**Hand-over note: teaching robot for university labs**

The labs I visited run their robots themselves and pay for every repair. They want a small differential-drive robot with an arm, a gripper and a wrist camera, for courses in driving, arm control and vision. This is the basic kit. Higher kits add a computer and a scanner. We expect to sell 300 a year.

**Chassis**
- At most 450 × 450 mm without the arm, and under 10 kg, so that one student can lift it.
- Carries 25 kg of the labs' own equipment, also up a 1-in-12 ramp.
- At least 1.3 m/s on the level, with 25 mm clear underneath.

**Arm**
- Holds 0.5 kg at least 400 mm from its turning axis, and keeps the object level as it moves.
- Turns through at least 240 degrees.
- Picks up objects 20 to 70 mm across and 30 mm or more tall, also from the floor, without marking them.
- The robot stays on its wheels with the arm stretched and loaded.

**Power**
- The labs stock six-cell lithium packs: 22.2 V, 5 Ah, 124 × 71 × 42 mm, 720 g, XT60 plug. One pack must last a 45-minute lesson, and is charged in place.
- One switch cuts every drive. The arm may then come down, but mustn't damage itself, even when loaded.

**Other needs**
- 5 V on USB for the camera and the later computer.
- Scanner hole patterns of 56 × 70, 42 × 43 and 28 × 28 mm.
- Technicians repair it with ordinary hand tools, and want motors and bearings they can buy anywhere.
- It works indoors, in dry rooms.

The labs will pay about €2,800, so parts and labour must stay under €1,200. We are a small sheet-metal and machining shop. Moulds are bought outside, and two people do all the assembly.

## Design

## What a lesson asks of the robot

I allow 9 kg for the robot. With 25 kg of equipment and 0.5 kg in the gripper it weighs 34.5 kg, or 338 N. A 1-in-12 ramp takes 338 / 12 = 28 N, and rolling at 2% another 7 N: 35 N at the tyres.

The pack holds 22.2 × 5 = 111 Wh. Over 45 minutes that allows 148 W; I budget 130 W.

## Three layout choices

| Question | Chosen | Rejected |
|---|---|---|
| Third support | Omni wheel in a 144 × 44 slot | A 125 mm castor with 35 mm trail sweeps a 195 mm circle, which takes the middle of the lower deck |
| Place of the arm | 12 mm ahead of the drive axle | At mid-deck, 140 mm ahead, it reaches 277 mm astern of the tyres instead of 405 |
| Arm drive | Both link motors at the shoulder, with rods | A motor in the elbow brings the shoulder to 3.4 N m; the reducer is rated for 3 |

The 3.4 N m is 1.96 for the load at 0.40 m, 0.81 for the tool and 0.6 for the elbow motor. A level tool would need yet another motor.

The price of the arm's place is that nothing supports the robot behind the axle. With the arm out astern, 1 m/s² would use 5.8 and the ramp 4.8 of the 11 degrees of tilt that I estimate. The controller therefore limits acceleration to 0.5 m/s², which leaves 3.3 degrees, and speed to 0.1 m/s, from which the robot stops within 10 mm. Even if the wheels lock, that speed lifts the centre of mass by at most 0.1² / (2 × 9.81) = 0.5 mm. With that centre some 150 mm up, tipping on the ramp takes 150 × (1 − cos 6.2°) = 0.9 mm.

## Two decks around the omni wheel

The omni wheel is 127 mm high. The lower deck's top lies at 43.6 mm, and 87 mm pillars put the upper deck's underside at 130.6, so 3.6 mm stays free over the wheel. The lowest bolt ends are 32.5 mm above the floor.

With 25 kg midway between pillars 233 mm apart, the upper deck bends with 245 × 233 / 4 = 14,300 N mm. Across its holes about 242 mm of 2.66 mm sheet remains: 50 N/mm², or about 100 at a hole's edge, where 5052-H32 yields at 160 or more.

## Driving 34.5 kg

Each wheel needs 35 × 0.0625 / 2 = 1.09 N m. A 36 mm planetary gear motor gives 1.3 rated and 2.2 at peak. At 24 V it turns at 230 rpm, which gives 1.5 m/s on a 125 mm wheel; at the pack's 22.2 V about 1.4 m/s remains.

If half the weight rests on one wheel, its 8 mm shaft sees 169 N × 27 mm / 42 mm³ = 110 N/mm² at the flat. The gearbox's overhung-load rating still needs confirming.

The ABS rims are screwed down on brass sleeves, so the screws don't squeeze plastic. The omni wheel is passive, with two staggered rows of eleven rollers.

## An arm that keeps its tool level

The links are 140 and 160 mm long. At 140 degrees between them they span 282 mm. With 59 mm of shoulder offset and 139 mm from wrist to the tips of the open fingers, the reach is 480 mm.

Two parallelograms with 31 mm levers keep the wrist level and lead the tool's moment to the turret. The motors therefore only lift weight:

| Axis | Needed | Available |
|---|---|---|
| Shoulder | 0.75 kg × 9.81 × 0.14 = 1.03, with links about 1.3 N m | 3 N m rated |
| Forearm | 0.75 × 9.81 × 0.16 = 1.18, with its own weight about 1.3 N m | 3 N m rated |
| Yaw | 0.16 kg m² × 7.9 rad/s² = 1.3 N m, to reach 90°/s in 0.2 s | 3 N m rated |

All three axes use the same NEMA 17 stepper of 0.42 N m with a 10:1 reducer, so a lab stocks one spare. The forearm's 30 mm crank loads its rod with 1.3 / 0.030 / sin 140° = 67 N.

About 4.5 N m tips the turret. On the crossed roller bearing's 41.5 mm track that is 2 × 4.5 / 0.0415 = 217 N, against 8.35 kN static. The yaw reducer only turns.

With the upper arm 14 degrees and the forearm 80 degrees below level, the lowest bolt heads are 229.5 − 33.87 − 157.57 − 32.47 = 5.6 mm above the floor. The pads' lower edges are then 8 mm up at the root and 11 at the tips.

## When the switch is pressed

Holding brakes on the arm would cost money and mass, so I leave them out. A relay on each driver board drops and shorts the motor's windings, which damps the joint. I estimate at most 70°/s and a landing force of 60 N with the load; both must be tested.

Crank and upper arm land on rubber buffers in the turret. Turned toward the hood, though, the arm meets the chassis first. It needs rubber there too; where it lands has to be worked out. Upward, crank and upper arm meet metal stops, where the arm finds its zero at each start. It needs free room for that.

The wheels can't do without brakes: on the ramp 28 N pulls the laden robot down, and rolling holds back only 7. Each drive motor must get a spring-applied one, at some cost in money, mass and power; both must fit into the 2 × 31 = 62 mm between the motors' rear ends. Their torque has to be worked out, and tested for tipping: they need more than 28 N, which alone stops the robot without equipment at 28 / 9.5 = 2.9 m/s², and with the arm astern 1.9 is enough to tip it. There the limit of 0.1 m/s keeps it upright; with the arm to the side it may come at full speed.

## Gripping without marks

One servo drives two toothed links, 41 mm long. At its rated 0.65 N m each pad presses with at least 0.65 / (2 × 0.041) = 7.9 N. Holding 4.9 N then needs friction of 0.31, which silicone pads should give. The fingers are ribbed TPU and stay parallel from 0 to 82 mm.

## What 300 a year allows

| Pieces | Material | Process and what it asks |
|---|---|---|
| 2 decks, hood | 5052-H32, 2.66 and 1.9 | Laser; the hood is bent; powder coat |
| Battery cover, 2 motor brackets | DC01, S355 | Laser and brake; room beside the bends |
| 6 pillars | 6063-T6 profile | Saw, tap both ends |
| 11 arm links and plates | 6061-T6, 3.04 | Laser; bearing seats reamed |
| 6 omni plates, 2 shims | 5052-H32 | Laser |
| Arm base, turret, tool adapter, 3 motor covers | 6061-T6 | Mill; cheeks start as angle |
| 6 hubs and couplings | 6061-T6 | Turn; the arm's are broached for keys |
| 2 toothed links | 7075-T6 | Mill teeth and eyes in one set-up |
| Gripper frame; outer links, carriers, camera bracket | 6061-T6; 5052-H32 | Laser; the bracket is bent |
| Shafts, pins, sleeves | 303, brass, free-cutting steel | Turn |
| Rims; caps, fingers | ABS; TPU | Injection mould, with draft |
| 22 rollers | TPU on brass cores | Overmould |
| Tyres, pads | Natural rubber, silicone | Press |
| 6 circuit boards | FR4 | Etch, place, reflow |

The cost limit keeps moulds to plastic and rubber. The motor covers, 900 a year, stay milled rather than justify a die.

## Leads through a turning joint

Each arm motor carries its own driver board, so it needs only one four-core lead for power and CAN. These three, the servo's and the camera's run in a 7.5 mm sleeve. It rolls in a level loop, 310 mm long, which swings out beside the turret and back under it, and bends no tighter than 22.5 mm. That permits 140 degrees each way.

Motors, reducers, bearings, servo, camera, switch, connectors and fasteners are bought. A separate converter supplies 5 V, 3 A to the USB sockets.

## Assembly and repair

1. Fit drives, omni wheel and controller to the lower deck.
2. Hang the small boards under the upper deck, bolt the yaw base on it, and join the decks.
3. Fit battery, cover, hood and wheels.
4. Lay up the links from near to far, slide the cheeks with their motors onto the hubs, and screw them to the turret.
5. Add gripper and camera, tie the leads, and home the arm.

A wheel comes off with its cap and three screws. Pivot bearings are pressed in with retaining compound, so a technician may prefer to change the whole link.

## The labs' list, answered

The model below still lacks the wheel brakes and the rubber on the chassis. Release waits for both, for the tests, and for what the table leaves open.

| Target | Verdict |
|---|---|
| 450 × 450 mm | Met: 387 × 390, over the hub caps |
| Under 10 kg | To be weighed on the first robot; the 9 kg estimate leaves 1 kg for the wheel brakes and for its own error |
| 25 kg | Deck and motor torque suffice; the hood leaves only 52 mm of deck on each side, so most loads will stand on it: its strength, and its sag over the 3.1 mm to the battery cover, must be worked out before release; to be tested: the gearbox bearings and the hood |
| 1-in-12 ramp | Climbing met if rolling takes no more than the 2% assumed: 1.09 of 1.3 N m; standing there without power is missed until the wheel brakes are worked out |
| 1.3 m/s | Met at 22.2 V, with 1.4 m/s, save with the arm astern, where the controller keeps it to 0.1 m/s; missed once the pack falls below about 20.7 V, so the controller calls for charging there, and the 45 minutes must be tested down to it |
| 25 mm clear | Met: 32.5 mm |
| 0.5 kg at 400 mm, level | Reach and torque met: at least 462 mm to the load's middle, 1.3 of 3 N m; the pads' grip is to be tested |
| 240 degrees | Met: 280; the arm can't point straight ahead |
| Objects 20 to 70 mm, from the floor | Opening met: 0 to 82 mm; height met: the pads reach down to 8 to 11 mm, well under the top of a 30 mm object; grip and marking to be tested |
| Stays on its wheels | To be tested; I estimate 11 degrees of tilt |
| 45 minutes | To be tested; the 130 W budget gives 111 / 130 h = 51 minutes with a new pack, and 45 if the wheel brakes draw 18 W more, both less what the pack still holds at 20.7 V |
| Charged in place | Open: the socket in the battery cover needs a pack with a protected, balancing charge input, and the brief names only an XT60 plug; the labs must be asked, and without that input the robot needs a charging board of its own |
| One switch | Met; it is a flush latching button, slower to find than a mushroom head, and rated to break 15 A at 28 V DC, as a full pack's 6 × 4.2 = 25.2 V is too much for a 24 V one |
| Safe descent of the arm | Missed where it comes down on the chassis, until the place for the rubber is worked out; to be tested elsewhere |
| 5 V on USB | Met for the camera; the later computer's current must be checked against the 3 A |
| Scanner patterns | Met: all three are cut in the hood's top |
| Hand tools, common spares | Met, except for the pressed bearings; spare links are sold with theirs fitted |
| Indoors, dry rooms | Met: steel sheet is painted or zinc-plated, and the boards need no seal there |
| €1,200, two assemblers | Not costed or timed; parts, wheel brakes included, must be priced, and assembly timed for 300 a year, before release; served by doing without metal dies and arm brakes, and by one motor type for the arm |

design.py (build123d, millimetres) builds the pieces and their assembly, and ends with product, the parts list, where each made piece names the folder of its shop programs. Its other words: bodies: what moves as one, the first standing still; joins: how the copies of a body hold; joints: a tree, each at 0 in the pose drawn; stops: copies that meet at the end of a range; loops: pins that close a linkage; couples: gears, screws, belts and cables; rolls: how it runs on the floor; cables: drawn only; order: each copy with the way it comes from, and how far; show: about six seconds of the product at work; along: threaded on before the wire is fixed; carries: the load of its use; yearly: how many are made in a year; spec: the ratings, loads, sizes and flows of such a product; drives: what moves each axis; tools: tool points with their payload. Part 1 of 4:

FILE: design.py
"""Differential-drive robot with a three-axis parallel-linkage arm and a soft gripper."""

from functools import cache
from math import acos, asin, atan2, cos, degrees, hypot, pi, radians, sin, sqrt, tan

from build123d import *


def polar(radius, angle, centre=(0, 0)):
    return centre[0] + radius * cos(radians(angle)), centre[1] + radius * sin(radians(angle))


def ring_of(radius, count, first=0):
    return [polar(radius, first + 360 * k / count) for k in range(count)]


def both_sides(*spots):
    return [(x, side * y, *rest) for x, y, *rest in spots for side in SIDES]


def mirrored(flank, *middle):
    """The corners of a figure that is symmetric about x, from those of one flank."""
    return [*[(x, -y, *rest) for x, y, *rest in flank], *middle, *flank[::-1]]


def on_link(origin, angle, spots):
    return [polar(y, angle + 90, polar(x, angle, origin)) for x, y, *_ in spots]


def corners_of(length, width, centre=(0, 0)):
    return [(centre[0] + a * length / 2, centre[1] + b * width / 2) for a in SIDES for b in SIDES]


SIDES = (-1, 1)  # near, far
M3_CLOSE, M3_CLEAR, M4_CLEAR, M5_CLEAR = 3.2, 3.4, 4.5, 5.5
M3_SINK, HEAD_SINK = 6.4, 2  # counterbore for an M3 head, and its depth for a button head
LEAD_IN, PRESS = 0.3, 0.01  # chamfer of bores and shafts; interference of a bearing in its N7 seat
DOWEL, DOWEL_L, DOWEL_PRESS, DOWEL_PLAY = 3, 8, 0.02, 0.02  # ISO 8734, pressed into one piece and sliding in the other

# Decks and pillars; x = 0 is the drive axle. All sheet is of stock gauges: 1.21, 1.52, 1.9, 2.28, 2.66 and 3.04
DECK_T = 2.66
EDGE_BREAK = 0.3  # chamfer of the decks' outlines, cut-outs and spare holes, on both faces
DECK_FRONT, DECK_REAR, DECK_HALF = -324, 43, 140.5
DECK_MIDDLE = ((DECK_FRONT + DECK_REAR) / 2, 0)
DECK_FRONT_CUT, DECK_REAR_CUT, DECK_CORNER_R = 60, 28, 5
LOWER_TOP = 43.6
LOWER_UNDER = LOWER_TOP - DECK_T
PILLAR, PILLAR_L, PILLAR_CORE, PILLAR_TAP = 20, 87, 4.2, 12  # 2020 profile, slot 6
PILLAR_SLOT = [(3.9, 2.6, 0.5), (6.8, 5.5, 0.5), (8.2, 5.5, 0.4), (8.2, 3.1, 0.4), (11, 3.1)]  # one flank
SPRING_WASHER_T = 1.2
PILLARS = both_sides((-310, 65), (-200, 56), (33, 90))
UPPER_UNDER = LOWER_TOP + PILLAR_L
UPPER_TOP = UPPER_UNDER + DECK_T
UPPER_SPARE = both_sides((15, 127, 6), (-68.5, 126, 6), (-62, 95, 6), (9, 84, 4), (-160, 128, 5), (-227, 123, 3), (-251, 127, 5), (-230, 108, 5), (-304, 32, 3), (-294.5, 32, 3), (-270, 35, 3.4), (-269, 55, 3))
LOWER_SPARE = [(-312, 0, 14), (-240, -134, 3), (-160, -127, 5), (-160, -134, 3), *both_sides((-251, 127, 5), (-68.5, 126, 6))]
LOWER_WELL = (144, 44)  # cut-out for the omni wheel
UPPER_WELL, UPPER_WELL_X = (18, 42), -251  # it ends ahead of the battery, which lies on closed deck
YAW_ACCESS, STRAP_SLOT = 37, (23, 3)  # for the yaw hub's flange, and for the battery's straps
GROMMET_X, GROMMET_HOLE, GROMMET_BORE = -85, 25, 19  # the camera's USB-A plug, 17.9 across its corners, passes
DECK_CLIP_AT, DECK_CLIP_TURN, DECK_CLIP_RISE = (-84.5, 62), 160, 8  # grips the arm's leads where their loop begins, level with the gap under the turret
PLUG_AT, PLUG, PLUG_FLANGE, PLUG_PITCH = (-160, 50), (16, 8.2, 16), (34, 16, 3), 25  # XT60 panel socket for the battery
PLUG_BOLTS = [(PLUG_AT[0] + side * PLUG_PITCH / 2, PLUG_AT[1]) for side in SIDES]
CLINCH_HOLE = {3: 4.2, 4: 5.4}  # by the clinch nut's thread

# Hood
HOOD_T, HOOD_H, HOOD_HALF = 1.9, 51, 88
HOOD_TOE, HOOD_FRONT, HOOD_REAR = -315, -286, -82
HOOD_ARCH = [(-271, 0), (-271, 2 * HOOD_T), (-265, 14), (-119, 14), (-124, 2 * HOOD_T), (-124, 0)]
HOOD_FRONT_FOOT, HOOD_REAR_FOOT, HOOD_TAB_END = 12, 18, -254
HOOD_SCREWS = both_sides((-261, 80.5), (-87.5, 75))
HOOD_NOTCHES, HOOD_NOTCH = (-186, -103), (20, 18, 5)
LIDAR_X, LIDAR_LEAD_X, HOOD_SLOT, HOOD_PIN_HOLE, HOOD_SIDE_HOLE = -246, -202.5, (-160, 60), (-201, 79), (-92.5, 34.5)
LIDAR_HOLES = [*corners_of(56, 70), *corners_of(42, 43), *corners_of(28, 28), (12, 19), (12, -19), (30, 18), (-31, 15), (0, -37)]
HOOD_SLITS = ([(-36, -36), (-25, -49), (27, -49)], [(-36, -53), (-27, -63), (9.5, -63)])
LIDAR_BORE, LIDAR_LEAD_D, LIDAR_HOLE_D, HOOD_SLIT_W, HOOD_SLOT_SIZE, HOOD_SIDE_D, HOOD_KEY_D, HOOD_PIN_D = 19, 17.5, 2.6, 3, (35, 16), 9, 4.4, 3
HOOD_SCALLOP = (40, 11)  # half width and depth, in the rear edge
TOP_CHEVRON, TOP_CHEVRONS, TOP_CHEVRON_X, TOP_CHEVRON_PITCH = (11, 12.5, 14), 3, -191, 34.5
SIDE_CHEVRON, SIDE_CHEVRONS, SIDE_CHEVRON_X, SIDE_CHEVRON_Z, SIDE_CHEVRON_PITCH = (7, 7, 10.5), 6, -262, 32, 24.6

# Battery and its cover
COVER_T, COVER_H, COVER_HALF, COVER_FRONT, COVER_REAR = 1.21, 46, 67, -250, -100
COVER_EAR, COVER_EAR_W, COVER_EAR_Y, COVER_BOLT_OUT, COVER_SLOT = 15, 16, 48, 9.5, 6
COVER_BOLTS = both_sides((COVER_FRONT - COVER_BOLT_OUT, COVER_EAR_Y), (COVER_REAR + COVER_BOLT_OUT, COVER_EAR_Y))
BATTERY, BATTERY_X = (124, 71, 42), (COVER_FRONT + COVER_REAR) / 2
BATTERY_PAD = (12, 60, 30)  # foam between each end of the pack and the cover
CHARGE_FUSE, CHARGE_FUSE_AT = (26, 12, 18), (-212, 20)  # on the pack's far side: along it, and over the deck
STRAP_W, STRAP_T, STRAP_XS = 20, 1.2, (-180, -132)
JACK_X, JACK_Z, JACK_HOLE = -130, 7.5, 8.2  # charge socket in the far wall

# Drive wheels
WHEEL_R, WHEEL_W, WHEEL_Y = 62.5, 40, 169
RIM_R, RIM_WALL, RIM_WEB, RIM_CROWN, SPOKE_DEPTH, RIM_DRAFT = 49.5, 2.8, 4, 3, 24, 1
WINDOWS, WINDOW_AT, WINDOW_R, WINDOW_TAPER, WINDOW_PHASE = 5, 30, 12, 7, 36
FORK_AT, FORK_ANGLE, SPOKE_SLIT_AT, SPOKE_SLIT, SPOKE_SLIT_DEPTH = 32.5, 55, 24.5, (10, 1.4), 2.2
SPOKE_CORE, SPOKE_CORE_FORK = [(17.2, 5.1, 1.9), (23.5, 3.6, 8), (33.8, 5, 1.9)], (30.3, 0, 2)  # one flank
PRONG_FROM, PRONG_TO, PRONG_W, PRONG_ROOT = (30.3, 2.9), (33.7, 6.6), 2.3, 0.7  # the core runs on into each arm of the fork, with a round bottom
RIM_FILLET, WINDOW_CORNER = RIM_WALL / 2, 0.5  # inside corners; those of the windows grow from the one at the face to the other at the back
TREAD_PITCHES, TREAD_GROOVES, TREAD_DEPTH, SIPE_W, SIPE_DRAFT = 20, (-2.5, 3.5), 1.7, 1.2, 18
SIPES = [(11.5, 13, 55, 0), (11.5, 13, 55, 9), (-11, 21, 38, 0)]  # place across the tread, length, slant, place round it
WALL_RIBS, WALL_RIB, WALL_RIB_AT, WALL_RIB_SLANT, WALL_RIB_DEPTH = 60, (4.6, 1.4), 54, 25, 0.4  # hatching round the outer sidewall
CAP_R, CAP_SEAT_R, CAP_SKIRT, CAP_WALL, CAP_CROWN = 16.2, 15, 8, 1.8, 3
CAP_BEAD, CAP_BEAD_AT = 0.35, 4.5  # a soft ring that grips in the rim
COUPLING_D, COUPLING_FLANGE, COUPLING_FLANGE_T, COUPLING_PILOT = 18, 28, 7, 12
WHEEL_SCREWS = ring_of(11, 3, 60)
WHEEL_SLEEVE_D, WHEEL_SLEEVE_FLANGE, WHEEL_SLEEVE_PLAY = 5, (6.8, 1), 0.1  # the screws are tightened on these, not on the rim's plastic
GEAR_D, GEAR_BOSS, GEAR_PCD, SHAFT_D, SHAFT_FLAT = 36, 22, 28, 8, 3  # 36 mm planetary gearbox face
GEAR_SCREWS, GEAR_SEAT = ring_of(GEAR_PCD / 2, 4, 45), GEAR_BOSS + 0.05
DRIVE_FACE, DRIVE_L, DRIVE_SHAFT_L = 137, 106, 20
KEY_W, KEY_L, KEY_TOP, KEYWAY, KEY_PLAY = 2, 18, 4.8, 5, 0.02  # DIN 6885 A 2 x 2 on the arm's 8 mm shafts; top and keyway from the axis
BRACKET_T, BRACKET_HALF, BRACKET_FOOT, BRACKET_GAP = 2.28, 35, 36, 12
BRACKET_CREST, BRACKET_SHOULDER = (15, 19), 16  # half width and height over the axle; height of the sides
BRACKET_BOLTS = corners_of(56, 12, (0, 22))  # along the deck, and in from the gearbox's face
COUPLING_Y = 142
COUPLING_L = WHEEL_Y + WHEEL_W / 2 - SPOKE_DEPTH - COUPLING_Y
COUPLING_SETS = (4, 11)  # two set screws on the shaft's flat

# Omni wheel, on two KP000 pillow blocks
OMNI_X, OMNI_R, ROLLERS = -226.5, 63.5, 11
ROLLER_D, ROLLER_L = 16, 19
ROLLER_PIN, ROLLER_PIN_L = 3, 26
CORE_D, CORE_BORE, CORE_L = 6, 3.1, 19.8  # a greased brass tube in each roller; it stands out at both ends and takes the thrust
CORE_FLOAT, ROLLER_ROOM = 0.4, 2  # along the pin, and under the tread
ROLLER_AT = OMNI_R - ROLLER_D / 2
OMNI_PLATE_R, OMNI_SIDE_T, OMNI_CORE_T, OMNI_GAP = 60.5, 1.52, 3.04, 12
OMNI_ROW = 2 * OMNI_SIDE_T + OMNI_CORE_T
OMNI_BOLT_R, OMNI_SPOKES, OMNI_BOLT_PHASE = 23.5, 6, 90 / ROLLERS
OMNI_BOLTS = ring_of(OMNI_BOLT_R, OMNI_SPOKES, OMNI_BOLT_PHASE)
OMNI_WINDOW, OMNI_SPOKE_W = (30, 36), 14  # a curved window between each two bolts: from and to this radius
OMNI_BOSS, OMNI_FLANGE, OMNI_HUB_L, OMNI_SET = 22, 34, 42, 16.5
OMNI_SHAFT, OMNI_SHAFT_L, OMNI_FLAT = 10, 85, 4.3  # KP000 bore; the flat is given from the axis
PILLOW_Y, PILLOW_H, PILLOW_PITCH, PILLOW_SOLE, PILLOW_FOOT, PILLOW_HOLE, PILLOW_SET = 32, 18, 53, (67, 16, 3), 6, 7, 8.3
PILLOW_SHIM = OMNI_R - PILLOW_H - LOWER_TOP
PILLOW_BOLTS = corners_of(PILLOW_PITCH, 2 * PILLOW_Y, (OMNI_X, 0))

# Boards and switchgear
BOARD_T = 1.6
CONTROLLER, CONTROLLER_AT, CONTROLLER_PITCH, CONTROLLER_POST = (90, 66), (-197, 102), (82, 58), 30
CONTROLLER_POSTS = corners_of(*CONTROLLER_PITCH, CONTROLLER_AT)
STACK_AT, STACK_PITCH, STACK_GAP, STACK_POST = (-170.5, -97.5), (58, 49), 5, 15  # Raspberry Pi hole pattern
STACK_POSTS = corners_of(*STACK_PITCH, STACK_AT)
CONVERTER, USB_BOARD, USB_SHIFT = (65, 56), (79, 56), -7
CONVERTER_TOP = UPPER_UNDER - STACK_GAP
USB_TOP = CONVERTER_TOP - BOARD_T - STACK_POST
BUTTON_AT, BUTTON_D = (-107.5, -116), 22
SPLICE_AT, SPLICE_EAR, SPLICE_POLE = (-90, -85), (9, 19), 10.4
SPLICE_BOLTS = [(SPLICE_AT[0] + SPLICE_EAR[0], SPLICE_AT[1] + side * SPLICE_EAR[1]) for side in SIDES]
FUSE_AT, FUSE_EAR = (-125, -20), 21
RECEIVER_AT = (-110, 95)
# Where the sockets stand on each board
CONTROLLER_SOCKETS = {"supply": (39, 18.5), "left motor": (39, -12), "right motor": (39, 3), "left encoder": (9, -14), "right encoder": (9, -1),
                      "yaw": (27, -27.5), "shoulder": (13, -27.5), "crank": (-1, -27.5), "servo": (-14, -28), "link": (-27, -28), "receiver": (28, 28)}
CONVERTER_SOCKETS = {"supply": (-CONVERTER[0] / 2, 15), "out": (27, -9)}
USB_SOCKETS = {"supply": (27, -9), "link": (27, 9), "camera": (0, -21)}
DRIVER_MOTOR_PADS, DRIVER_CHIP = (0, -16), (0, -8.6)
INLET, INLET_AXIS, INLET_BARREL, INLET_GRIP = (14.4, 9, 11), 6.5, (5.5, 9), (9, 20, 28)  # DC socket 5.5 x 2.1 and its plug: across, long, with its sleeve
INLET_LUG, INLET_LUGS = (3, 1), [(7.7, 0, 90), (13.7, 0, 90), (10.7, -4.7, 0)]  # slots for the socket's lugs, from its mouth

# Arm base and yaw joint
YAW_X, HEADING = -12, -57
YAW_RANGE, SHOULDER_RANGE, FOREARM_RANGE = (-140, 140), (-14, 90), (-80, 10)  # from stop to stop: from straight astern, and above level
BASE, BASE_T, BASE_CORNER, BASE_BOSS_R, BASE_BOSS_H = (110, 162), 4.5, 10, 42, 7.9
BASE_BOLTS = corners_of(86, 138)  # the far pair have domed heads, over which the leads' loop slides
YAW_SEAT, YAW_RELIEF_D, YAW_PLAY = 6, 46, 0.03
YAW_BORE, YAW_OD, YAW_WIDTH, YAW_TRACK = 20, 70, 12, 41.5  # crossed roller bearing RU42
YAW_OUTER_SCREWS, YAW_INNER_SCREWS = ring_of(28.5, 6), ring_of(14, 6, 30)
YAW_HUB_D, YAW_HUB_L, YAW_HUB_FLANGE, YAW_HUB_SET, YAW_KEY = 16, 25, (34, 4), 21, HEADING + 180  # heights over the deck; the way its keyway points
YAW_HUB_SCREWS = ring_of(12.5, 4, 45)
YAW_HUB_HOLES = on_link((0, 0), YAW_KEY, YAW_HUB_SCREWS)
STOP_D, STOP_L, STOP_R, STOP_FOOT = 4, 14, 38.5, 1  # a pin under the turret runs between two in the base plate
YAW_STOPS = [polar(STOP_R, limit + side * 2 * degrees(asin(STOP_D / 2 / STOP_R))) for side, limit in zip(SIDES, YAW_RANGE)]
FLOOR_Z = UPPER_TOP + YAW_SEAT + YAW_WIDTH
FLOOR_LAND_D, FLOOR_SPIGOT = 36, 2.5  # the spigot centres the floor in the bearing's inner ring
FLOOR_LAND, FLOOR_T, FLOOR_REAR, FLOOR_FRONT, FLOOR_HALF, FLOOR_CORNER = 0.5, 5, -32, 57.5, 47, 8
FLOOR_TOP = FLOOR_Z + FLOOR_LAND + FLOOR_T
FLOOR_CLIP_AT, FLOOR_TONGUE_W, FLOOR_TONGUE_R = (-44, -12), 12, 3.3  # the loop's other clip hangs under a tongue of the rear edge
SEAT, SEAT_H = (62, 42), 6
SEAT_SCREWS, SEAT_BORE, SEAT_PILOT, SEAT_GEAR_SINK = corners_of(52, 28), YAW_HUB_D + 1, 2.5, 3.3
SEAT_DOWELS = [(side * 26, -side * 6) for side in SIDES]
SEAT_TOP = FLOOR_TOP + SEAT_H

# Geared steppers: z = 0 is the reducer's face
NEMA, NEMA_PITCH, NEMA_CHAMFER = 42.3, 31, 4  # NEMA 17
NEMA_SCREWS = corners_of(NEMA_PITCH, NEMA_PITCH)
REDUCER_L, REDUCER_FLANGE, REDUCER_SHAFT_L, REDUCER_RATIO, STEPPER_L = 27.5, 4.5, 25, 10, 39
STEPPER_FACE = -REDUCER_L - REDUCER_FLANGE
STEPPER_BACK = STEPPER_FACE - STEPPER_L
STEPPER_CAP, TIE_SINK, STEPPER_SOCKET = 8, (6.2, 2), (16, 5, 8)  # front cap; recess of a tie screw; JST PH socket at the rear cap's side
LID_H, LID_SINK, LID_CHAMFER = 14, 3.5, 1
LID_WALL, LID_TOP, LID_SEAM, DRIVER, DRIVER_GAP = 1.5, 2.5, 0.3, 38, 3  # the driver board under the cover
LID_GROOVE, LID_GROOVES, LID_GROOVE_DEPTH, LID_GROOVE_IN = 2.4, (-10, -5, 0, 5, 10), 1.2, 15
LID_LEDGE, LID_CROSS, LID_PORT, LID_PORT_X = DRIVER_GAP + BOARD_T, 22, (12, 6), 3  # a bus socket's window: width, and height over the board
DRIVER_TONGUE = (10.5, 21.5)  # width and reach of the board's tongues, which bring the bus sockets out to the cover's faces
LID_SWITCH_PORT, LID_SWITCH_Y, LID_PORT_DEPTH = (5.5, 5.5), 7.3, 3
LID_NOTCH, LID_RIB_H, HEAT_PAD = (8, 3), 6.8, (10, 6, 1.5)  # the phase lead's way out; a rib takes the driver chip's heat through a soft pad, which it squeezes by a fifth

# Turret and links: u runs out along the arm, v across it, toward the far side
SHOULDER = (59, 229.5)
CHEEK_AXIS = (SHOULDER[0], SHOULDER[1] - FLOOR_TOP)
CHEEK_SCREWS = [polar(GEAR_PCD / 2, angle, CHEEK_AXIS) for angle in (0, 90, 180, 270)]
CHEEK_IN, CHEEK_T, CHEEK_R, CHEEK_REAR, CHEEK_PEAK, FOOT_T = 22, 6, 25, -26, 30.5, 5
CHEEK_OUT = CHEEK_IN + CHEEK_T
CHEEK_WINDOW = [(38.5, 8, 4), (47.5, 8, 4), (63, 41, 4), (38.5, 41, 3)]
FOOT_SCREWS = [(-14, 38), (12, 38), (38, 38)]
FOOT_DOWEL = (25, 38)  # with the web between the cheeks, it brings the two shoulder shafts in line
WEB_U, WEB_T, WEB_FROM, WEB_TO, WEB_LUG = 28.5, 6, 8.5, 44, 60  # heights above the floor; the crank lands on the lug when the forearm is highest
WEB_LUG_W, WEB_POST, WEB_POST_W, WEB_CABLE_WAY, WEB_RELIEF = 9, 80, 4.5, (22, 12), 3.4
WEB_SCREWS, WEB_TAP, TENON_Z, TENON_H = (12, 40), 7, 26, 13
PLATE_T, EDGE_CHAMFER = 3.04, 0.6
UPPER_L, UPPER_ANGLE, UPPER_GAP = 140, 88.5, 28
FORE_L, FORE_ANGLE, FORE_GAP = 160, -67, 16
CRANK_L, LEVEL_L, REAR_ANGLE, FRONT_ANGLE = 30, 31, 133, 58
UPPER_ROOT_R, UPPER_END_R, UPPER_EDGE, UPPER_CREST = 16, 13, -8.5, [(113.5, 45, 6), (26, 45, 8)]
UPPER_THROAT = 80  # where the rear edge meets the root: upright, that edge stays 2 clear of the yaw motor's cover
UPPER_WINDOW = [(94, 29, 2), (47, 29, 2), (28.5, 10.5, 4), (28.5, 3.5, 4.5), (110.5, 3.5, 1.5), (110.5, 12.5, 2)]
FORE_OUTLINE = [(-53, -9.5, 9.5), (FORE_L + 10, -9.5, 9.5), (FORE_L + 10, 25, 28), (70, 43.5, 20), (0, 43.5, 4)]
FORE_WINDOWS = [[(15, 3, 2), (58.5, 3, 3), (58.5, 30.5, 3), (27, 30.5, 3), (15, 18, 2)], [(68, 3, 3), (144, 3, 7), (144, 17, 7), (68, 30.5, 3)]]
UPPER_SPACERS = [(108, 41), (67.5, 41), (31, 41), (115, 3), (71.5, -2.5), (29.5, -4)]
FORE_SPACERS = [(22, 39.5), (77.5, 38.5), (62.5, -3.5), (104, -3.5), (145, -3.5)]  # the front level rod passes 1 under the second
UPPER_HOLE = (27, 28)
HARNESS_D, LEAD_D, CLIP_W, CLIP_REACH, TIE_LOOP, TIE_W = 7.5, 2.5, 9, 9, (10.8, 8.2), 2.5
HARNESS_LOOP = (-CLIP_REACH, 0, HARNESS_D / 2 + 1)
SPACER_D, EYE_R, DRIVE_ROD_W, LEVEL_ROD_W = 5, 7.5, 10, 8
PIVOT_D, PIVOT_OD, PIVOT_W, PIVOT_FLANGE, PIVOT_SHIM, PIVOT_THREAD = 5, 10, 4, 0.8, 0.5, 3  # bearing MF105
JOURNAL_D, JOURNAL_OD = 12, 18  # bearing F6701
PIVOT_SEAT, JOURNAL_SEAT = PIVOT_OD - PRESS, JOURNAL_OD - PRESS
HUB_D, HUB_PILOT, HUB_PLAY, HUB_NECK, HUB_SET, HUB_TAP = 23, 12, 0.03, 8.5, 3.5, 6
HUB_SCREWS, CRANK_PILOT_L = ring_of(9, 4, 45), 2
PIN_TAP, SLEEVE_D, SLEEVE_BORE = 7, 6.4, 5.1
SLEEVE_COLLAR = (12, 1.2)  # wider than the rocker's seat, so that the rocker can't leave its bearing
ANCHOR_SCREWS = (47.5, 54, 76)  # two in the web's lug; the highest comes from the far cheek, through the shoulder's buffer, into the web's post
FORE_PIVOTS = [(-CRANK_L, 0), (0, 0), (FORE_L, 0)]
ELBOW = polar(UPPER_L, UPPER_ANGLE, SHOULDER)
WRIST = polar(FORE_L, FORE_ANGLE, ELBOW)
CRANK_ANGLE = FORE_ANGLE + 180
CRANK_PIN, TAIL_PIN = polar(CRANK_L, CRANK_ANGLE, SHOULDER), polar(CRANK_L, CRANK_ANGLE, ELBOW)
ANCHOR_PIN, REAR_PIN = polar(LEVEL_L, REAR_ANGLE, SHOULDER), polar(LEVEL_L, REAR_ANGLE, ELBOW)
FRONT_PIN, LOBE_PIN = polar(LEVEL_L, FRONT_ANGLE, ELBOW), polar(LEVEL_L, FRONT_ANGLE, WRIST)
# Each layer is given by its far face. A rod's bearing has its flange under the screw's head, so its link is shut in between that flange and the next link;
# the bearing's plain end and a shim lie between two layers
LAYER_GAP = PIVOT_W - PIVOT_FLANGE - PLATE_T + PIVOT_SHIM
DRIVE_ROD_V = -FORE_GAP / 2 + LAYER_GAP + PLATE_T
CRANK_V = DRIVE_ROD_V + LAYER_GAP + PLATE_T
ROCKER_V = PIVOT_W / 2 - PIVOT_FLANGE
LEVEL_ROD_V = ROCKER_V + LAYER_GAP + PLATE_T
ANCHOR_V = LEVEL_ROD_V + LAYER_GAP + PLATE_T
SHOULDER_HUB_L = 7
CRANK_HUB_L = UPPER_GAP / 2 - PIVOT_FLANGE - PIVOT_SHIM - CRANK_V
CRANK_HUB_SET = CRANK_HUB_L - 3.3
WRIST_PIN_HALF = FORE_GAP / 2 - PIVOT_FLANGE
INNER_SLEEVE_L = WRIST_PIN_HALF - PIVOT_W / 2 - PIVOT_SHIM
OUTER_SLEEVE_L = UPPER_GAP / 2 - WRIST_PIN_HALF - PIVOT_W
WRIST_SEAT_D, WRIST_COLLAR_D, WRIST_LAND = PIVOT_D + 0.02, 9, 0.6  # the land bears on the inner ring only
WRIST_SLEEVE_L = WRIST_PIN_HALF - ROCKER_V
WRIST_EYE_R, WRIST_DROP, WRIST_NOSE = 8, 13.5, 24.5
ADAPTER_T, ADAPTER_TONGUE, ADAPTER_SCREWS = 7, 3, (13.5, 20)
FORK_SLOT, FORK_TAPPED, FORK_HOLE = PLATE_T + 0.2, 4, 3.1  # the slot takes sheet that is 0.15 over its gauge, and the screws draw it shut; the adapter's second tongue
ADAPTER_HOLES = [(x, ADAPTER_T / 2 - WRIST_DROP) for x in ADAPTER_SCREWS]
WRIST_LOBE = polar(LEVEL_L, FRONT_ANGLE)
ROCKER_EYES = [(0, 0), WRIST_LOBE, polar(LEVEL_L, REAR_ANGLE)]
# Stops. Without power the links sink onto rubber buffers; upward they meet metal, where the drivers find their zero
CRANK_BUFFER, CRANK_BUFFER_AT = (10, 5, 6), (CRANK_V - PLATE_T / 2, 38)  # across, high, stud; its place on the web
CRANK_TAIL = [(0, 7, 4), (0, -4.5, 2), (8, -4.5, 5)]  # its pad, from the middle of the buffer's face
BUFFER_GRIP, BUFFER_POST_D, BUFFER_POST_L = 0.2, 6, CHEEK_IN - ANCHOR_V
SHOULDER_BUFFER, SHOULDER_BUFFER_AT = (12, 12), (WEB_U, ANCHOR_SCREWS[-1])  # across, long: a sleeve on a post between rod anchor and far cheek
UPPER_TAIL = [(0, 0), (34.5, 0, 1.5), (34.5, 6, 3.5), (0, 9.5)]  # the far upper plate's tail, from the buffer's rim: it rises against it, so that no pivot carries the blow
ELBOW_BUFFER, ELBOW_FOLD = (8, 6), 23  # a sleeve on each end of the spacer under the elbow: the forearm's plates meet them folded to this angle, and stretched to 141
NOTCH_R, ROCKER_ROOM = 6, 2.5  # notches in the forearm's plates for those sleeves, and in the rocker for their spacer
ANCHOR_HORN = (3.5, 5.5)  # the horn reaches so far past the spacer that lands on it, and is so deep

# Gripper: x = 0 is the servo's axis, z = 0 the frame's top
GRIP_AHEAD = 55
BAR_REAR, BAR_FRONT, BAR_HALF, TONGUE_END = -26, -17, 15, -45  # the tool adapter
FRAME_T, LINK_T, SECTOR_T = 1.9, 1.52, 3.04
FRAME_BOLTS, FRAME_HEEL, FRAME_NOSE, FRAME_EAR, HORN_HOLE = both_sides(((BAR_REAR + BAR_FRONT) / 2, 11)), 18, (10, 29), 5, 11
SERVO_Y, SERVO_POST, SERVO_EAR_T = 10, 10, 2.5
SERVO_HOLES = corners_of(10, 49.5)  # standard servo
SERVO_Z = SERVO_POST + SERVO_EAR_T
GEAR_MODULE, GEAR_TEETH, GEAR_GAPS, GEAR_BACKLASH = 1.25, 16, 7, 0.08
OUTER_PIVOT, LINK_L, LINK_OPEN, LINK_W = (-11, 34), 41, 64, 7
DRIVING_GAPS, DRIVEN_GAPS = [[(k - first) * 360 / GEAR_TEETH - 90 - LINK_OPEN for k in range(GEAR_GAPS)] for first in (2, 1.5)]
KNUCKLE = polar(LINK_L, LINK_OPEN, OUTER_PIVOT)
INNER_KNUCKLE = polar(LINK_L, LINK_OPEN, (0, SERVO_Y))
LINK_BORE, BUSH_PLAY, BUSH_BORE, SHORT_BUSH, LONG_BUSH = 4.6, 0.08, 3.1, 1.8, 3.4
BUSH_D = LINK_BORE - BUSH_PLAY
POST_D, KNUCKLE_POST, KNUCKLE_PAD, INNER_POST, IDLER_POST = 6, 10, 4, 6, 4.5  # stepped spacers: each carries its link's journal
LOW_POST = KNUCKLE_POST - FRAME_T
HORN_HUB, HORN_PLAY, HORN_FLANGE = 9, 0.1, (13, 0.8)  # the horn's hub runs in a bush of the frame, which sets the gears' centres
CARRIER_TOP = SHORT_BUSH
FINGER_H = 2 * SHORT_BUSH + KNUCKLE_POST + KNUCKLE_PAD
CARRIER_LOW = CARRIER_TOP - FINGER_H
SECTOR_Z = CARRIER_LOW + INNER_POST + (LONG_BUSH - SECTOR_T) / 2
HORN_SCREWS, HORN_FACE, SPLINE_D, SPLINE_TOP = [(7, 0), (0, 7)], SERVO_Z - SECTOR_Z - SECTOR_T, 5.9, 15.5  # 25-tooth servo spline
LINK_SHUT = -6  # the pads meet, and press a little
FINGER_AT, FINGER_L, FINGER_W, FINGER_TIP_W, FINGER_TIP_H, FINGER_ROOT = (14, -27.4), 62, 18.5, 3.5, 12, 13
CARRIER_OUTLINE, CARRIER_WINDOW = [(-7, 3.5, 4), (7, -28.5, 3), (30, -28.5, 2), (30, -11, 3), (3, 5.5, 4)], [(5, -5, 1.5), (10, -18, 1.5), (17, -11, 1.5)]
FINGER_BOLTS = [(7, 13.5), (9, 5)]
FINGER_WALL, FINGER_DRAFT, FINGER_RIBS = 1.6, 0.6, (14, 23, 32, 41, 48)
PAD_T, PAD_FROM, PAD_CAP, PAD_WALL, PAD_LIP, PAD_NOTCHES, PAD_TREAD = 2.5, 17.5, 51, 1, 3, (27, 36.5, 45.5), 6
PAD_HOOK = (1.6, 2.2)  # length and depth of the hooks under the pad's lips
STRIP_T, STRIP_W, STRIP_X, STRIP_TOP, STRIP_LEG, STRIP_BACK, CAMERA_TILT = 1.52, 16, -11.5, 66, 19.5, 15, 45
CAMERA, CAMERA_LENS, CAMERA_AT = (35, 35, 17.5), (22, 9.5), 2
CAMERA_SCREWS = both_sides((10, 4.5))

BOTTOM = (Align.CENTER, Align.CENTER, Align.MIN)
TOP = (Align.CENTER, Align.CENTER, Align.MAX)
START = (Align.MIN, Align.CENTER)
CUT = Mode.SUBTRACT


def outline(*corners):
    """A face through (x, y) corners; a third number rounds that corner."""
    with BuildSketch() as face:
        Polygon(*[c[:2] for c in corners], align=None)
        for x, y, radius in (c for c in corners if len(c) > 2):
            fillet(face.vertices().sort_by_distance((x, y, 0))[0], radius)
    return face.sketch


def folded(points, thickness):
    """The section of sheet along a middle line, bent at a radius of one thickness."""
    with BuildSketch() as section:
        with BuildLine():
            FilletPolyline(*points, radius=1.5 * thickness)
        trace(line_width=thickness)
    return section.sketch


def pierce(spots, diameter):
    with Locations(*spots):
        Circle(diameter / 2, mode=CUT)


def bores(spots, diameter, z_from, z_to):
    with Locations(*[(x, y, (z_from + z_to) / 2) for x, y in spots]):
        Cylinder(diameter / 2, abs(z_to - z_from), mode=CUT)


def lead_ins(spots, diameter, z, way):
    """Chamfers the mouths of bores that run from height z up (1) or down (-1)."""
    with Locations(*[Plane((x, y, z), z_dir=(0, 0, way)) for x, y in spots]):
        Cone(diameter / 2 + LEAD_IN, diameter / 2 - LEAD_IN, 2 * LEAD_IN, align=BOTTOM, mode=CUT)


def tapped(mouth, way, size, depth):
    """A blind tapped hole, with the core drilled three pitches deeper."""
    pitch = {3: 0.5, 4: 0.7, 5: 0.8}[size]
    core, floor = (size - pitch) / 2, depth + 3 * pitch
    with Locations(Plane(mouth, z_dir=way)):
        Cylinder(size / 2, depth, align=BOTTOM, mode=CUT)
        Cylinder(core, floor, align=BOTTOM, mode=CUT)
        with Locations((0, 0, floor)):
            Cone(core, 0, core * tan(radians(31)), align=BOTTOM, mode=CUT)


def outline_edges(body, z):
    """The edges of the outline and windows of the face at height z, without its round holes."""
    faces = body.faces().filter_by(Plane.XY).filter_by_position(Axis.Z, z - 0.01, z + 0.01)
    return [edge for edge in faces.edges() if not edge.is_closed]


def set_screw_hole(z, size, length):
    with Locations(Plane((0, 0, z), z_dir=(1, 0, 0))):
        Cylinder(size / 2, length, align=BOTTOM, mode=CUT)


def keyway(z_from, z_to):
    with Locations((0, 0, z_from)):
        Box(KEYWAY, KEY_W + KEY_PLAY, z_to - z_from, align=(Align.MIN, Align.CENTER, Align.MIN), mode=CUT)


def turned(*corners):
    """A body of revolution about z through (radius, z) corners; a third number chamfers that corner."""
    with BuildPart() as body:
        with BuildSketch(Plane.XZ) as section:
            Polygon(*[c[:2] for c in corners], align=None)
            for r, z, size in (c for c in corners if len(c) > 2):
                chamfer(section.vertices().sort_by_distance((r, z, 0))[0], size)
        revolve(axis=Axis.Z)
    return body.part


# ---------------------------------------------------------------- chassis


def deck_outline():
    half = [(DECK_FRONT, DECK_HALF - DECK_FRONT_CUT), (DECK_FRONT + DECK_FRONT_CUT, DECK_HALF), (DECK_REAR - DECK_REAR_CUT, DECK_HALF), (DECK_REAR, DECK_HALF - DECK_REAR_CUT)]
    return outline(*mirrored([(x, y, DECK_CORNER_R) for x, y in half]))


def bare_edges(deck, spare):
    """The edges of a deck's outline, cut-outs and spare holes, on both faces."""
    spots = {(x, y) for x, y, _ in spare}
    rims = [edge for edge in deck.edges() if edge.is_closed and (round(edge.arc_center.X, 1), round(edge.arc_center.Y, 1)) in spots]
    return outline_edges(deck, 0) + outline_edges(deck, DECK_T) + rims


def make_lower_deck():
    with BuildPart() as deck:
        with BuildSketch():
            add(deck_outline())
            with Locations((OMNI_X, 0)):
                RectangleRounded(*LOWER_WELL, 2, mode=CUT)
            pierce(PILLARS + PILLOW_BOLTS, M5_CLEAR)
            pierce(both_sides(*[(x, DRIVE_FACE - y) for x, y in BRACKET_BOLTS]), M4_CLEAR)
            pierce([*CONTROLLER_POSTS, *SPLICE_BOLTS, (FUSE_AT[0], FUSE_AT[1] + FUSE_EAR)], M3_CLEAR)
            for x, y, diameter in LOWER_SPARE:
                pierce([(x, y)], diameter)
        extrude(amount=DECK_T)
        chamfer(bare_edges(deck, LOWER_SPARE), EDGE_BREAK)
    return deck.part


def make_upper_deck():
    with BuildPart() as deck:
        with BuildSketch():
            add(deck_outline())
            with Locations((UPPER_WELL_X, 0)):
                RectangleRounded(*UPPER_WELL, 2, mode=CUT)
            with Locations(*both_sides(*[(x, (BATTERY[1] + STRAP_T) / 2) for x in STRAP_XS])):
                RectangleRounded(*STRAP_SLOT, 1, mode=CUT)
            with Locations(PLUG_AT):
                RectangleRounded(PLUG[0] + 0.8, PLUG[1] + 0.8, 1, mode=CUT)
            pierce([*PLUG_BOLTS, DECK_CLIP_AT], M3_CLEAR)
            pierce(PILLARS, M5_CLEAR)
            pierce([(YAW_X + x, y) for x, y in BASE_BOLTS], M4_CLEAR)
            pierce(HOOD_SCREWS, CLINCH_HOLE[3])
            pierce(COVER_BOLTS, CLINCH_HOLE[4])
            pierce(STACK_POSTS, 2.9)
            pierce([BUTTON_AT], BUTTON_D + 0.3)
            pierce([(GROMMET_X, 0)], GROMMET_HOLE)
            pierce([(YAW_X, 0)], YAW_ACCESS)
            for x, y, diameter in UPPER_SPARE:
                pierce([(x, y)], diameter)
        extrude(amount=DECK_T)
        chamfer(bare_edges(deck, UPPER_SPARE), EDGE_BREAK)
    return deck.part


def pillar_section():
    with BuildSketch() as section:
        RectangleRounded(PILLAR, PILLAR, 1.5)
        with PolarLocations(0, 4):
            add(outline(*mirrored(PILLAR_SLOT)), mode=CUT)
        Circle(PILLAR_CORE / 2, mode=CUT)
    return section.sketch


def make_pillar():
    with BuildPart() as pillar:
        extrude(pillar_section(), amount=PILLAR_L)
        bores([(0, 0)], 5, 0, PILLAR_TAP)
        bores([(0, 0)], 5, PILLAR_L - PILLAR_TAP, PILLAR_L)
    return pillar.part


def chevron(sweep, half, thick):
    return outline((0, 0), (sweep, -half), (sweep + thick, -half), (thick, 0), (sweep + thick, half), (sweep, half))


def make_hood():
    wall, bend = HOOD_HALF - HOOD_T / 2, 2 * HOOD_T
    with BuildPart() as hood:
        half = [(HOOD_HALF - HOOD_REAR_FOOT, HOOD_T / 2), (wall, HOOD_T / 2), (wall, HOOD_H - HOOD_T / 2)]
        with BuildSketch(Plane.YZ.offset(HOOD_TOE)):
            add(folded([*half, *[(-y, z) for y, z in half[::-1]]], HOOD_T))
        extrude(amount=HOOD_REAR - HOOD_TOE)
        with BuildSketch(Plane.XZ):  # slanted front, arch, vents
            add(outline((HOOD_TOE, bend), (HOOD_FRONT, HOOD_H - bend), (HOOD_FRONT, HOOD_H), (HOOD_TOE, HOOD_H)))
            add(outline(*HOOD_ARCH))
            with Locations(*[(SIDE_CHEVRON_X + k * SIDE_CHEVRON_PITCH, SIDE_CHEVRON_Z) for k in range(SIDE_CHEVRONS)]):
                add(chevron(*SIDE_CHEVRON))
            with Locations(HOOD_SIDE_HOLE):
                Circle(HOOD_SIDE_D / 2)
        extrude(amount=HOOD_HALF, both=True, mode=CUT)
        with BuildSketch():  # the front feet are narrower
            with Locations((HOOD_TOE, 0)):
                Rectangle(HOOD_ARCH[0][0] - HOOD_TOE, 2 * (HOOD_HALF - HOOD_FRONT_FOOT), align=START)
        extrude(amount=HOOD_T, mode=CUT)
        with BuildSketch():  # and end in slotted tabs
            for side in SIDES:
                inner, outer = side * (HOOD_HALF - HOOD_FRONT_FOOT), side * (HOOD_HALF - bend - 0.5)
                add(outline((HOOD_ARCH[0][0], inner), (HOOD_TAB_END, inner, 2), (HOOD_TAB_END, outer, 2), (HOOD_ARCH[0][0], outer)))
        extrude(amount=HOOD_T)
        with BuildSketch():
            with Locations(*HOOD_SCREWS):
                SlotOverall(7, M3_CLEAR)
        extrude(amount=HOOD_T, mode=CUT)
        with BuildSketch(Plane.XY.offset(HOOD_H)):
            with Locations((LIDAR_X, 0)):
                Circle(LIDAR_BORE / 2)
                with Locations(*LIDAR_HOLES):
                    Circle(LIDAR_HOLE_D / 2)
                for points in HOOD_SLITS:
                    for way in SIDES:
                        for a, b in zip(points, points[1:]):
                            SlotCenterPoint((way * (a[0] + b[0]) / 2, way * (a[1] + b[1]) / 2), (way * b[0], way * b[1]), HOOD_SLIT_W)
            with Locations((LIDAR_LEAD_X, 0)):
                Circle(LIDAR_LEAD_D / 2)
            with Locations(*[(TOP_CHEVRON_X + k * TOP_CHEVRON_PITCH, 0) for k in range(TOP_CHEVRONS)]):
                add(chevron(*TOP_CHEVRON))
            with Locations(*both_sides(HOOD_SLOT)):
                SlotOverall(*HOOD_SLOT_SIZE, rotation=90)
            with Locations(*HOOD_SCREWS):  # a key reaches the foot screws here
                Circle(HOOD_KEY_D / 2)
            with Locations(*both_sides(HOOD_PIN_HOLE)):
                Circle(HOOD_PIN_D / 2)
            half_width, depth = HOOD_SCALLOP
            add(outline((HOOD_REAR, -half_width), (HOOD_REAR, half_width), (HOOD_REAR - depth, 0, half_width)))
        extrude(amount=-HOOD_T, mode=CUT)
        length, reach, depth = HOOD_NOTCH
        with BuildSketch(Plane.XY.offset(HOOD_H)):  # notches through the upper bends
            with Locations(*both_sides(*[(x, HOOD_HALF) for x in HOOD_NOTCHES])):
                RectangleRounded(length, 2 * reach, 3)
        extrude(amount=-depth, mode=CUT)
    return hood.part


def make_battery_cover():
    t, bend = COVER_T, 2 * COVER_T
    relief = bend + t
    with BuildPart() as cover:
        with BuildSketch(Plane.XZ):  # top, ends and ears
            front, rear, top = COVER_FRONT + t / 2, COVER_REAR - t / 2, COVER_H - t / 2
            add(folded([(COVER_FRONT - COVER_EAR, t / 2), (front, t / 2), (front, top), (rear, top), (rear, t / 2), (COVER_REAR + COVER_EAR, t / 2)], t))
        extrude(amount=COVER_HALF - relief, both=True)
        with BuildSketch():
            Rectangle(-4 * COVER_FRONT, 2 * COVER_HALF)
            with Locations(*COVER_BOLTS):
                Rectangle(2 * COVER_EAR, COVER_EAR_W, mode=CUT)
            with Locations(*COVER_BOLTS):
                SlotOverall(COVER_SLOT, M4_CLEAR)
        extrude(amount=relief, mode=CUT)
        with BuildSketch(Plane.YZ.offset(COVER_FRONT + relief)):  # sides
            wall = COVER_HALF - t / 2
            add(folded([(-wall, 0.3), (-wall, top), (wall, top), (wall, 0.3)], t))
        extrude(amount=COVER_REAR - COVER_FRONT - 2 * relief)
        with Locations(*both_sides(((COVER_FRONT + COVER_REAR) / 2, wall, 0.3))):  # which reach on into the corners
            Box(COVER_REAR - COVER_FRONT, t, COVER_H - relief - 0.3, align=BOTTOM)
        with Locations(Plane((JACK_X, wall, JACK_Z), z_dir=(0, 1, 0))):
            Cylinder(JACK_HOLE / 2, 2 * t, mode=CUT)
    return cover.part


def make_motor_bracket():
    """The gearbox's face lies on y = 0; the foot runs in along -y."""
    t, axle = BRACKET_T, WHEEL_R - LOWER_TOP
    crest, top = BRACKET_CREST[0], axle + BRACKET_CREST[1]
    with BuildPart() as bracket:
        with BuildSketch(Plane.YZ):
            add(folded([(-BRACKET_FOOT, t / 2), (t / 2, t / 2), (t / 2, top)], t))
        extrude(amount=BRACKET_HALF, both=True)
        with BuildSketch(Plane.XZ):
            for side in SIDES:
                Polygon((side * BRACKET_HALF, BRACKET_SHOULDER), (side * BRACKET_HALF, top), (side * crest, top), align=None)
            Rectangle(2 * BRACKET_GAP, 4 * t + 0.6)  # the foot is forked round the motor
            with Locations((0, axle)):
                Circle(GEAR_BOSS / 2 + 0.1)
                with Locations(*GEAR_SCREWS):
                    Circle(M3_CLEAR / 2)
        extrude(amount=BRACKET_FOOT, both=True, mode=CUT)
        bores([(x, -y) for x, y in BRACKET_BOLTS], M4_CLEAR, 0, t)
    return bracket.part


def make_wheel_coupling():
    neck, end = COUPLING_L - COUPLING_FLANGE_T, COUPLING_L + 3
    with BuildPart() as coupling:
        add(turned((SHAFT_D / 2, 0, LEAD_IN), (COUPLING_D / 2, 0, 0.5), (COUPLING_D / 2, neck), (COUPLING_FLANGE / 2, neck, 0.5), (COUPLING_FLANGE / 2, COUPLING_L, 0.5),
                   (COUPLING_PILOT / 2, COUPLING_L), (COUPLING_PILOT / 2, end, 0.5), (SHAFT_D / 2, end)))
        bores(WHEEL_SCREWS, 3, neck, COUPLING_L)
        for z in COUPLING_SETS:
            set_screw_hole(z, 4, COUPLING_D)
    return coupling.part


def make_stepped(bore, collar, collar_l, shank, shank_l):
    """A tube with a collar under z = 0 and a chamfered shank over it."""
    with BuildPart() as tube:
        add(turned((bore / 2, -collar_l), (collar / 2, -collar_l), (collar / 2, 0), (shank / 2, 0), (shank / 2, shank_l, 0.2), (bore / 2, shank_l)))
    return tube.part


def make_wheel_sleeve():
    return make_stepped(M3_CLOSE, *WHEEL_SLEEVE_FLANGE, WHEEL_SLEEVE_D, RIM_WEB)


def rim_radius(z):
    return RIM_R - (WHEEL_W / 2 - z) * tan(radians(RIM_DRAFT))


def rim_windows(z, corner):
    """Five round-ended and five pointed windows, which narrow with depth."""
    inset = (WHEEL_W / 2 - z) * tan(radians(RIM_DRAFT))
    barrel = RIM_R - RIM_WALL - inset
    with BuildSketch(Plane.XY.offset(z)) as windows:
        with PolarLocations(WINDOW_AT, WINDOWS):
            Circle(WINDOW_R - inset)
            x, y = polar(WINDOW_R - inset, 90 - WINDOW_TAPER)
            end = polar(20, -WINDOW_TAPER, (x, y))
            Polygon((x, -y), (end[0], -end[1]), end, (x, y), align=None)
        with PolarLocations(FORK_AT + inset / sin(radians(FORK_ANGLE)), WINDOWS, 180 / WINDOWS):
            add(outline((0, 0, 0.8), polar(24, -FORK_ANGLE), (24, 0), polar(24, FORK_ANGLE)))
        Circle(barrel, mode=Mode.INTERSECT)
        fillet(windows.vertices().filter_by(lambda v: hypot(v.X, v.Y) > barrel - 0.01), corner)
    return windows.sketch


def rim_openings():
    face, back = WHEEL_W / 2 + RIM_CROWN, WHEEL_W / 2 - SPOKE_DEPTH
    lower = rim_windows(back, RIM_FILLET).faces()
    return [Solid.make_loft([top.outer_wire(), lower.sort_by_distance(top.center())[0].outer_wire()], ruled=True) for top in rim_windows(face, WINDOW_CORNER).faces()]


def core_pin(mouth, depth, root):
    """Steel that stands on z = 0, with draft and a rounded top edge."""
    with BuildPart() as pin:
        extrude(mouth, amount=depth, dir=(0, 0, 1))
        draft(pin.faces().filter_by(Plane.XY, reverse=True), Plane.XY, RIM_DRAFT)
        fillet(pin.faces().sort_by(Axis.Z)[-1].edges(), root)
    return pin.part


def spoke_core():
    """Each spoke is cored from behind."""
    depth = SPOKE_DEPTH - 1.5
    with BuildSketch() as prong:
        SlotCenterPoint([(a + b) / 2 for a, b in zip(PRONG_FROM, PRONG_TO)], PRONG_TO, PRONG_W)
    with BuildPart() as core:
        add(core_pin(prong.sketch, depth - 0.5, PRONG_ROOT))
        mirror(about=Plane.XZ)
        add(core_pin(outline(*mirrored(SPOKE_CORE, SPOKE_CORE_FORK)), depth, RIM_FILLET))
    return Pos(0, 0, WHEEL_W / 2 - SPOKE_DEPTH) * core.part

def make_rim():
    """The outer face looks along +z."""
    face, back, rear = WHEEL_W / 2, WHEEL_W / 2 - SPOKE_DEPTH, 1 - WHEEL_W / 2
    lean, crown = tan(radians(RIM_DRAFT)), face + RIM_CROWN
    inner = RIM_R - RIM_WALL - SPOKE_DEPTH * lean
    with BuildPart() as rim:
        add(turned((COUPLING_PILOT / 2 + 0.1, back), (inner, back), (inner + (back - rear) * lean, rear), (rim_radius(rear), rear), (RIM_R, face), (RIM_R - RIM_WALL + 0.3, face),
                   (CAP_R + 0.3, crown), (CAP_SEAT_R, crown), (CAP_SEAT_R - (crown - back - RIM_WEB) * lean, back + RIM_WEB), (COUPLING_PILOT / 2 + 0.2, back + RIM_WEB)))
        fillet(rim.edges().filter_by_position(Axis.Z, back + RIM_WEB - 0.01, back + RIM_WEB + 0.01).sort_by(SortBy.LENGTH)[-1], RIM_FILLET)
        add(rim_openings(), mode=CUT)
        with PolarLocations(0, WINDOWS, 180 / WINDOWS):
            add(spoke_core(), mode=CUT)
        with BuildSketch(Plane.XY.offset(crown)):  # a slit along each spoke
            with PolarLocations(SPOKE_SLIT_AT, WINDOWS, 180 / WINDOWS):
                SlotOverall(*SPOKE_SLIT)
        extrude(amount=-SPOKE_SLIT_DEPTH, mode=CUT)
        bores(WHEEL_SCREWS, WHEEL_SLEEVE_D + WHEEL_SLEEVE_PLAY, back, back + RIM_WEB)
        bores(WHEEL_SCREWS, WHEEL_SLEEVE_FLANGE[0] + 2 * WHEEL_SLEEVE_PLAY, back + RIM_WEB, back + RIM_WEB + RIM_FILLET)  # flat seats for the sleeves' flanges
    return rim.part


def make_hub_cap():
    """Its flange lies on z = 0; the bead on its skirt is pressed into the rim."""
    lean, inner, roof = tan(radians(RIM_DRAFT)), CAP_SEAT_R - CAP_WALL, CAP_CROWN - 2.1
    bead = [(CAP_SEAT_R - depth * lean + rise, -depth) for depth, rise in ((CAP_SKIRT, -0.3), (CAP_BEAD_AT + 1.5, 0), (CAP_BEAD_AT, CAP_BEAD), (CAP_BEAD_AT - 1, 0), (0, 0))]
    with BuildPart() as cap:
        with BuildSketch(Plane.XZ):
            with BuildLine():
                Polyline((0, CAP_CROWN), (0, roof), (5, roof), (inner, 0), (inner + CAP_SKIRT * lean, -CAP_SKIRT), *bead, (CAP_R, 0), (CAP_R - 0.1, 1))
                TangentArc((0, CAP_CROWN), (CAP_R - 0.1, 1), tangent=(1, 0))
            make_face()
        revolve(axis=Axis.Z)
    return cap.part


def tyre_carcass():
    half, play = WHEEL_W / 2, 0.03
    grooves = [corner for z in TREAD_GROOVES for corner in ((WHEEL_R, z - 0.9), (WHEEL_R - 1.5, z - 0.6), (WHEEL_R - 1.5, z + 0.6), (WHEEL_R, z + 0.9))]
    with BuildPart() as carcass:
        with BuildSketch(Plane.XZ):
            add(outline((rim_radius(-half) + play, -half), (WHEEL_R - 1, -half, 4), (WHEEL_R, -half / 2), *grooves, (WHEEL_R, half / 2), (WHEEL_R - 1, half, 4), (RIM_R + play, half)))
        revolve(axis=Axis.Z)
    return carcass.part


def make_tyre():
    with BuildPart() as sipes:  # one pitch of the tread
        for z, length, slant, turn in SIPES:
            with BuildSketch(Plane.YZ.rotated((0, 0, turn)).offset(WHEEL_R - TREAD_DEPTH)):
                with Locations((0, z)):
                    SlotOverall(length, SIPE_W, rotation=slant)
            extrude(amount=TREAD_DEPTH + 0.5, taper=-SIPE_DRAFT)
    with BuildPart() as tyre:
        add(tyre_carcass())
        with PolarLocations(0, TREAD_PITCHES):
            add(sipes.part, mode=CUT)
        with BuildSketch(Plane.XY.offset(WHEEL_W / 2)):
            with PolarLocations(WALL_RIB_AT, WALL_RIBS):
                Rectangle(*WALL_RIB, rotation=WALL_RIB_SLANT)
        extrude(amount=-WALL_RIB_DEPTH, mode=CUT)
    return tyre.part


def omni_windows():
    inner, outer = OMNI_WINDOW
    with BuildSketch() as windows:
        Circle(outer)
        Circle(inner, mode=CUT)
        with PolarLocations(0, OMNI_SPOKES, OMNI_BOLT_PHASE):
            Rectangle(OMNI_R, OMNI_SPOKE_W, align=START, mode=CUT)
        fillet(windows.vertices(), 1)
    return windows.sketch


def make_omni_plate(thickness, pin_slots):
    with BuildPart() as plate:
        with BuildSketch():
            Circle(OMNI_PLATE_R)
            with PolarLocations(OMNI_R, ROLLERS):
                RectangleRounded(2 * (ROLLER_D + ROLLER_ROOM), CORE_L + CORE_FLOAT, 1, mode=CUT)
            if pin_slots:
                with PolarLocations(ROLLER_AT, ROLLERS):
                    Rectangle(ROLLER_PIN + 0.1, ROLLER_PIN_L + 0.4, mode=CUT)
            add(omni_windows(), mode=CUT)
            pierce(OMNI_BOLTS, M3_CLOSE)
            Circle(OMNI_BOSS / 2 + 0.08, mode=CUT)
        extrude(amount=thickness)
    return plate.part


def make_omni_side_plate():
    return make_omni_plate(OMNI_SIDE_T, False)


def make_omni_core_plate():
    return make_omni_plate(OMNI_CORE_T, True)


def make_roller_core():
    with BuildPart() as core:
        Cylinder(CORE_D / 2, CORE_L)
        Cylinder(CORE_BORE / 2, CORE_L, mode=CUT)
    return core.part


def make_omni_roller():
    """A tread of 90 Shore A, moulded over the core."""
    half, bore = ROLLER_L / 2, CORE_D / 2
    end = sqrt(OMNI_R**2 - half**2) - ROLLER_AT  # the barrel follows the wheel's circle
    with BuildPart() as roller:
        with BuildSketch(Plane.XZ):
            with BuildLine():
                Polyline((end, half), (bore, half), (bore, -half), (end, -half))
                ThreePointArc((end, -half), (ROLLER_D / 2, 0), (end, half))
            make_face()
        revolve(axis=Axis.Z)
    return roller.part


def make_omni_hub():
    half, flange, bore = OMNI_HUB_L / 2, OMNI_GAP / 2, OMNI_SHAFT / 2
    with BuildPart() as hub:
        add(turned((bore, -half, LEAD_IN), (OMNI_BOSS / 2, -half, 0.5), (OMNI_BOSS / 2, -flange), (OMNI_FLANGE / 2, -flange, 0.5), (OMNI_FLANGE / 2, flange, 0.5), (OMNI_BOSS / 2, flange), (OMNI_BOSS / 2, half, 0.5), (bore, half, LEAD_IN)))
        set_screw_hole(OMNI_SET, 4, OMNI_BOSS)
    return hub.part


def make_omni_shaft():
    half, radius = OMNI_SHAFT_L / 2, OMNI_SHAFT / 2 - 0.01
    with BuildPart() as shaft:
        add(turned((0, -half), (radius, -half, 0.8), (radius, half, 0.8), (0, half)))
        with Locations((OMNI_FLAT, 0, 0)):  # all three set screws bear on it
            Box(radius, OMNI_SHAFT, OMNI_SHAFT_L, align=(Align.MIN, Align.CENTER, Align.CENTER), mode=CUT)
    return shaft.part


def make_pillow_shim():
    with BuildPart() as shim:
        with BuildSketch():
            RectangleRounded(*PILLOW_SOLE)
            pierce([(side * PILLOW_PITCH / 2, 0) for side in SIDES], M5_CLEAR)
        extrude(amount=PILLOW_SHIM)
    return shim.part


def make_board(size, pitch, hole, shift=0):
    with BuildPart() as board:
        with BuildSketch():
            with Locations((shift, 0)):
                RectangleRounded(*size, 3)
            pierce(corners_of(*pitch), hole)
        extrude(amount=BOARD_T)
    return board.part


def make_controller_board():
    return make_board(CONTROLLER, CONTROLLER_PITCH, M3_CLOSE)


def make_converter_board():
    with BuildPart() as board:
        add(make_board(CONVERTER, STACK_PITCH, 2.7))
        with BuildSketch():
            with Locations(*[Pos(*CONVERTER_SOCKETS["supply"]) * Pos(x, y) * Rot(0, 0, angle) for x, y, angle in INLET_LUGS]):
                SlotOverall(*INLET_LUG)
        extrude(amount=BOARD_T, mode=CUT)
    return board.part


def make_usb_board():
    return make_board(USB_BOARD, STACK_PITCH, 2.7, USB_SHIFT)


def make_driver_board():
    width, reach = DRIVER_TONGUE
    with BuildPart() as board:
        with BuildSketch() as blank:
            RectangleRounded(DRIVER, DRIVER, 3)
            with Locations(*[(side * reach / 2, -side * LID_PORT_X) for side in SIDES]):
                Rectangle(reach, width)
            fillet(blank.vertices().filter_by(lambda v: abs(v.X) > DRIVER / 2 - 0.01 and abs(v.Y) < width), 0.8)
            pierce(NEMA_SCREWS, M3_CLOSE)
        extrude(amount=BOARD_T)
    return board.part


# ---------------------------------------------------------------- arm


def make_base_plate():
    with BuildPart() as base:
        with BuildSketch():
            RectangleRounded(*BASE, BASE_CORNER)
            pierce(BASE_BOLTS, M4_CLEAR)
        extrude(amount=BASE_T)
        Cylinder(BASE_BOSS_R, BASE_BOSS_H, align=BOTTOM)
        bores([(0, 0)], YAW_OD + YAW_PLAY, YAW_SEAT, BASE_BOSS_H)
        bores([(0, 0)], YAW_RELIEF_D, BASE_T, BASE_BOSS_H)  # the inner ring runs free
        bores([(0, 0)], YAW_HUB_D + YAW_PLAY, 0, BASE_T)
        lead_ins([(0, 0)], YAW_OD + YAW_PLAY, BASE_BOSS_H, -1)
        lead_ins([(0, 0)], YAW_HUB_D + YAW_PLAY, 0, 1)
        bores(YAW_OUTER_SCREWS + YAW_HUB_HOLES, 3, 0, YAW_SEAT)
        bores(YAW_STOPS, STOP_D - DOWEL_PRESS, 0, BASE_BOSS_H)
    return base.part
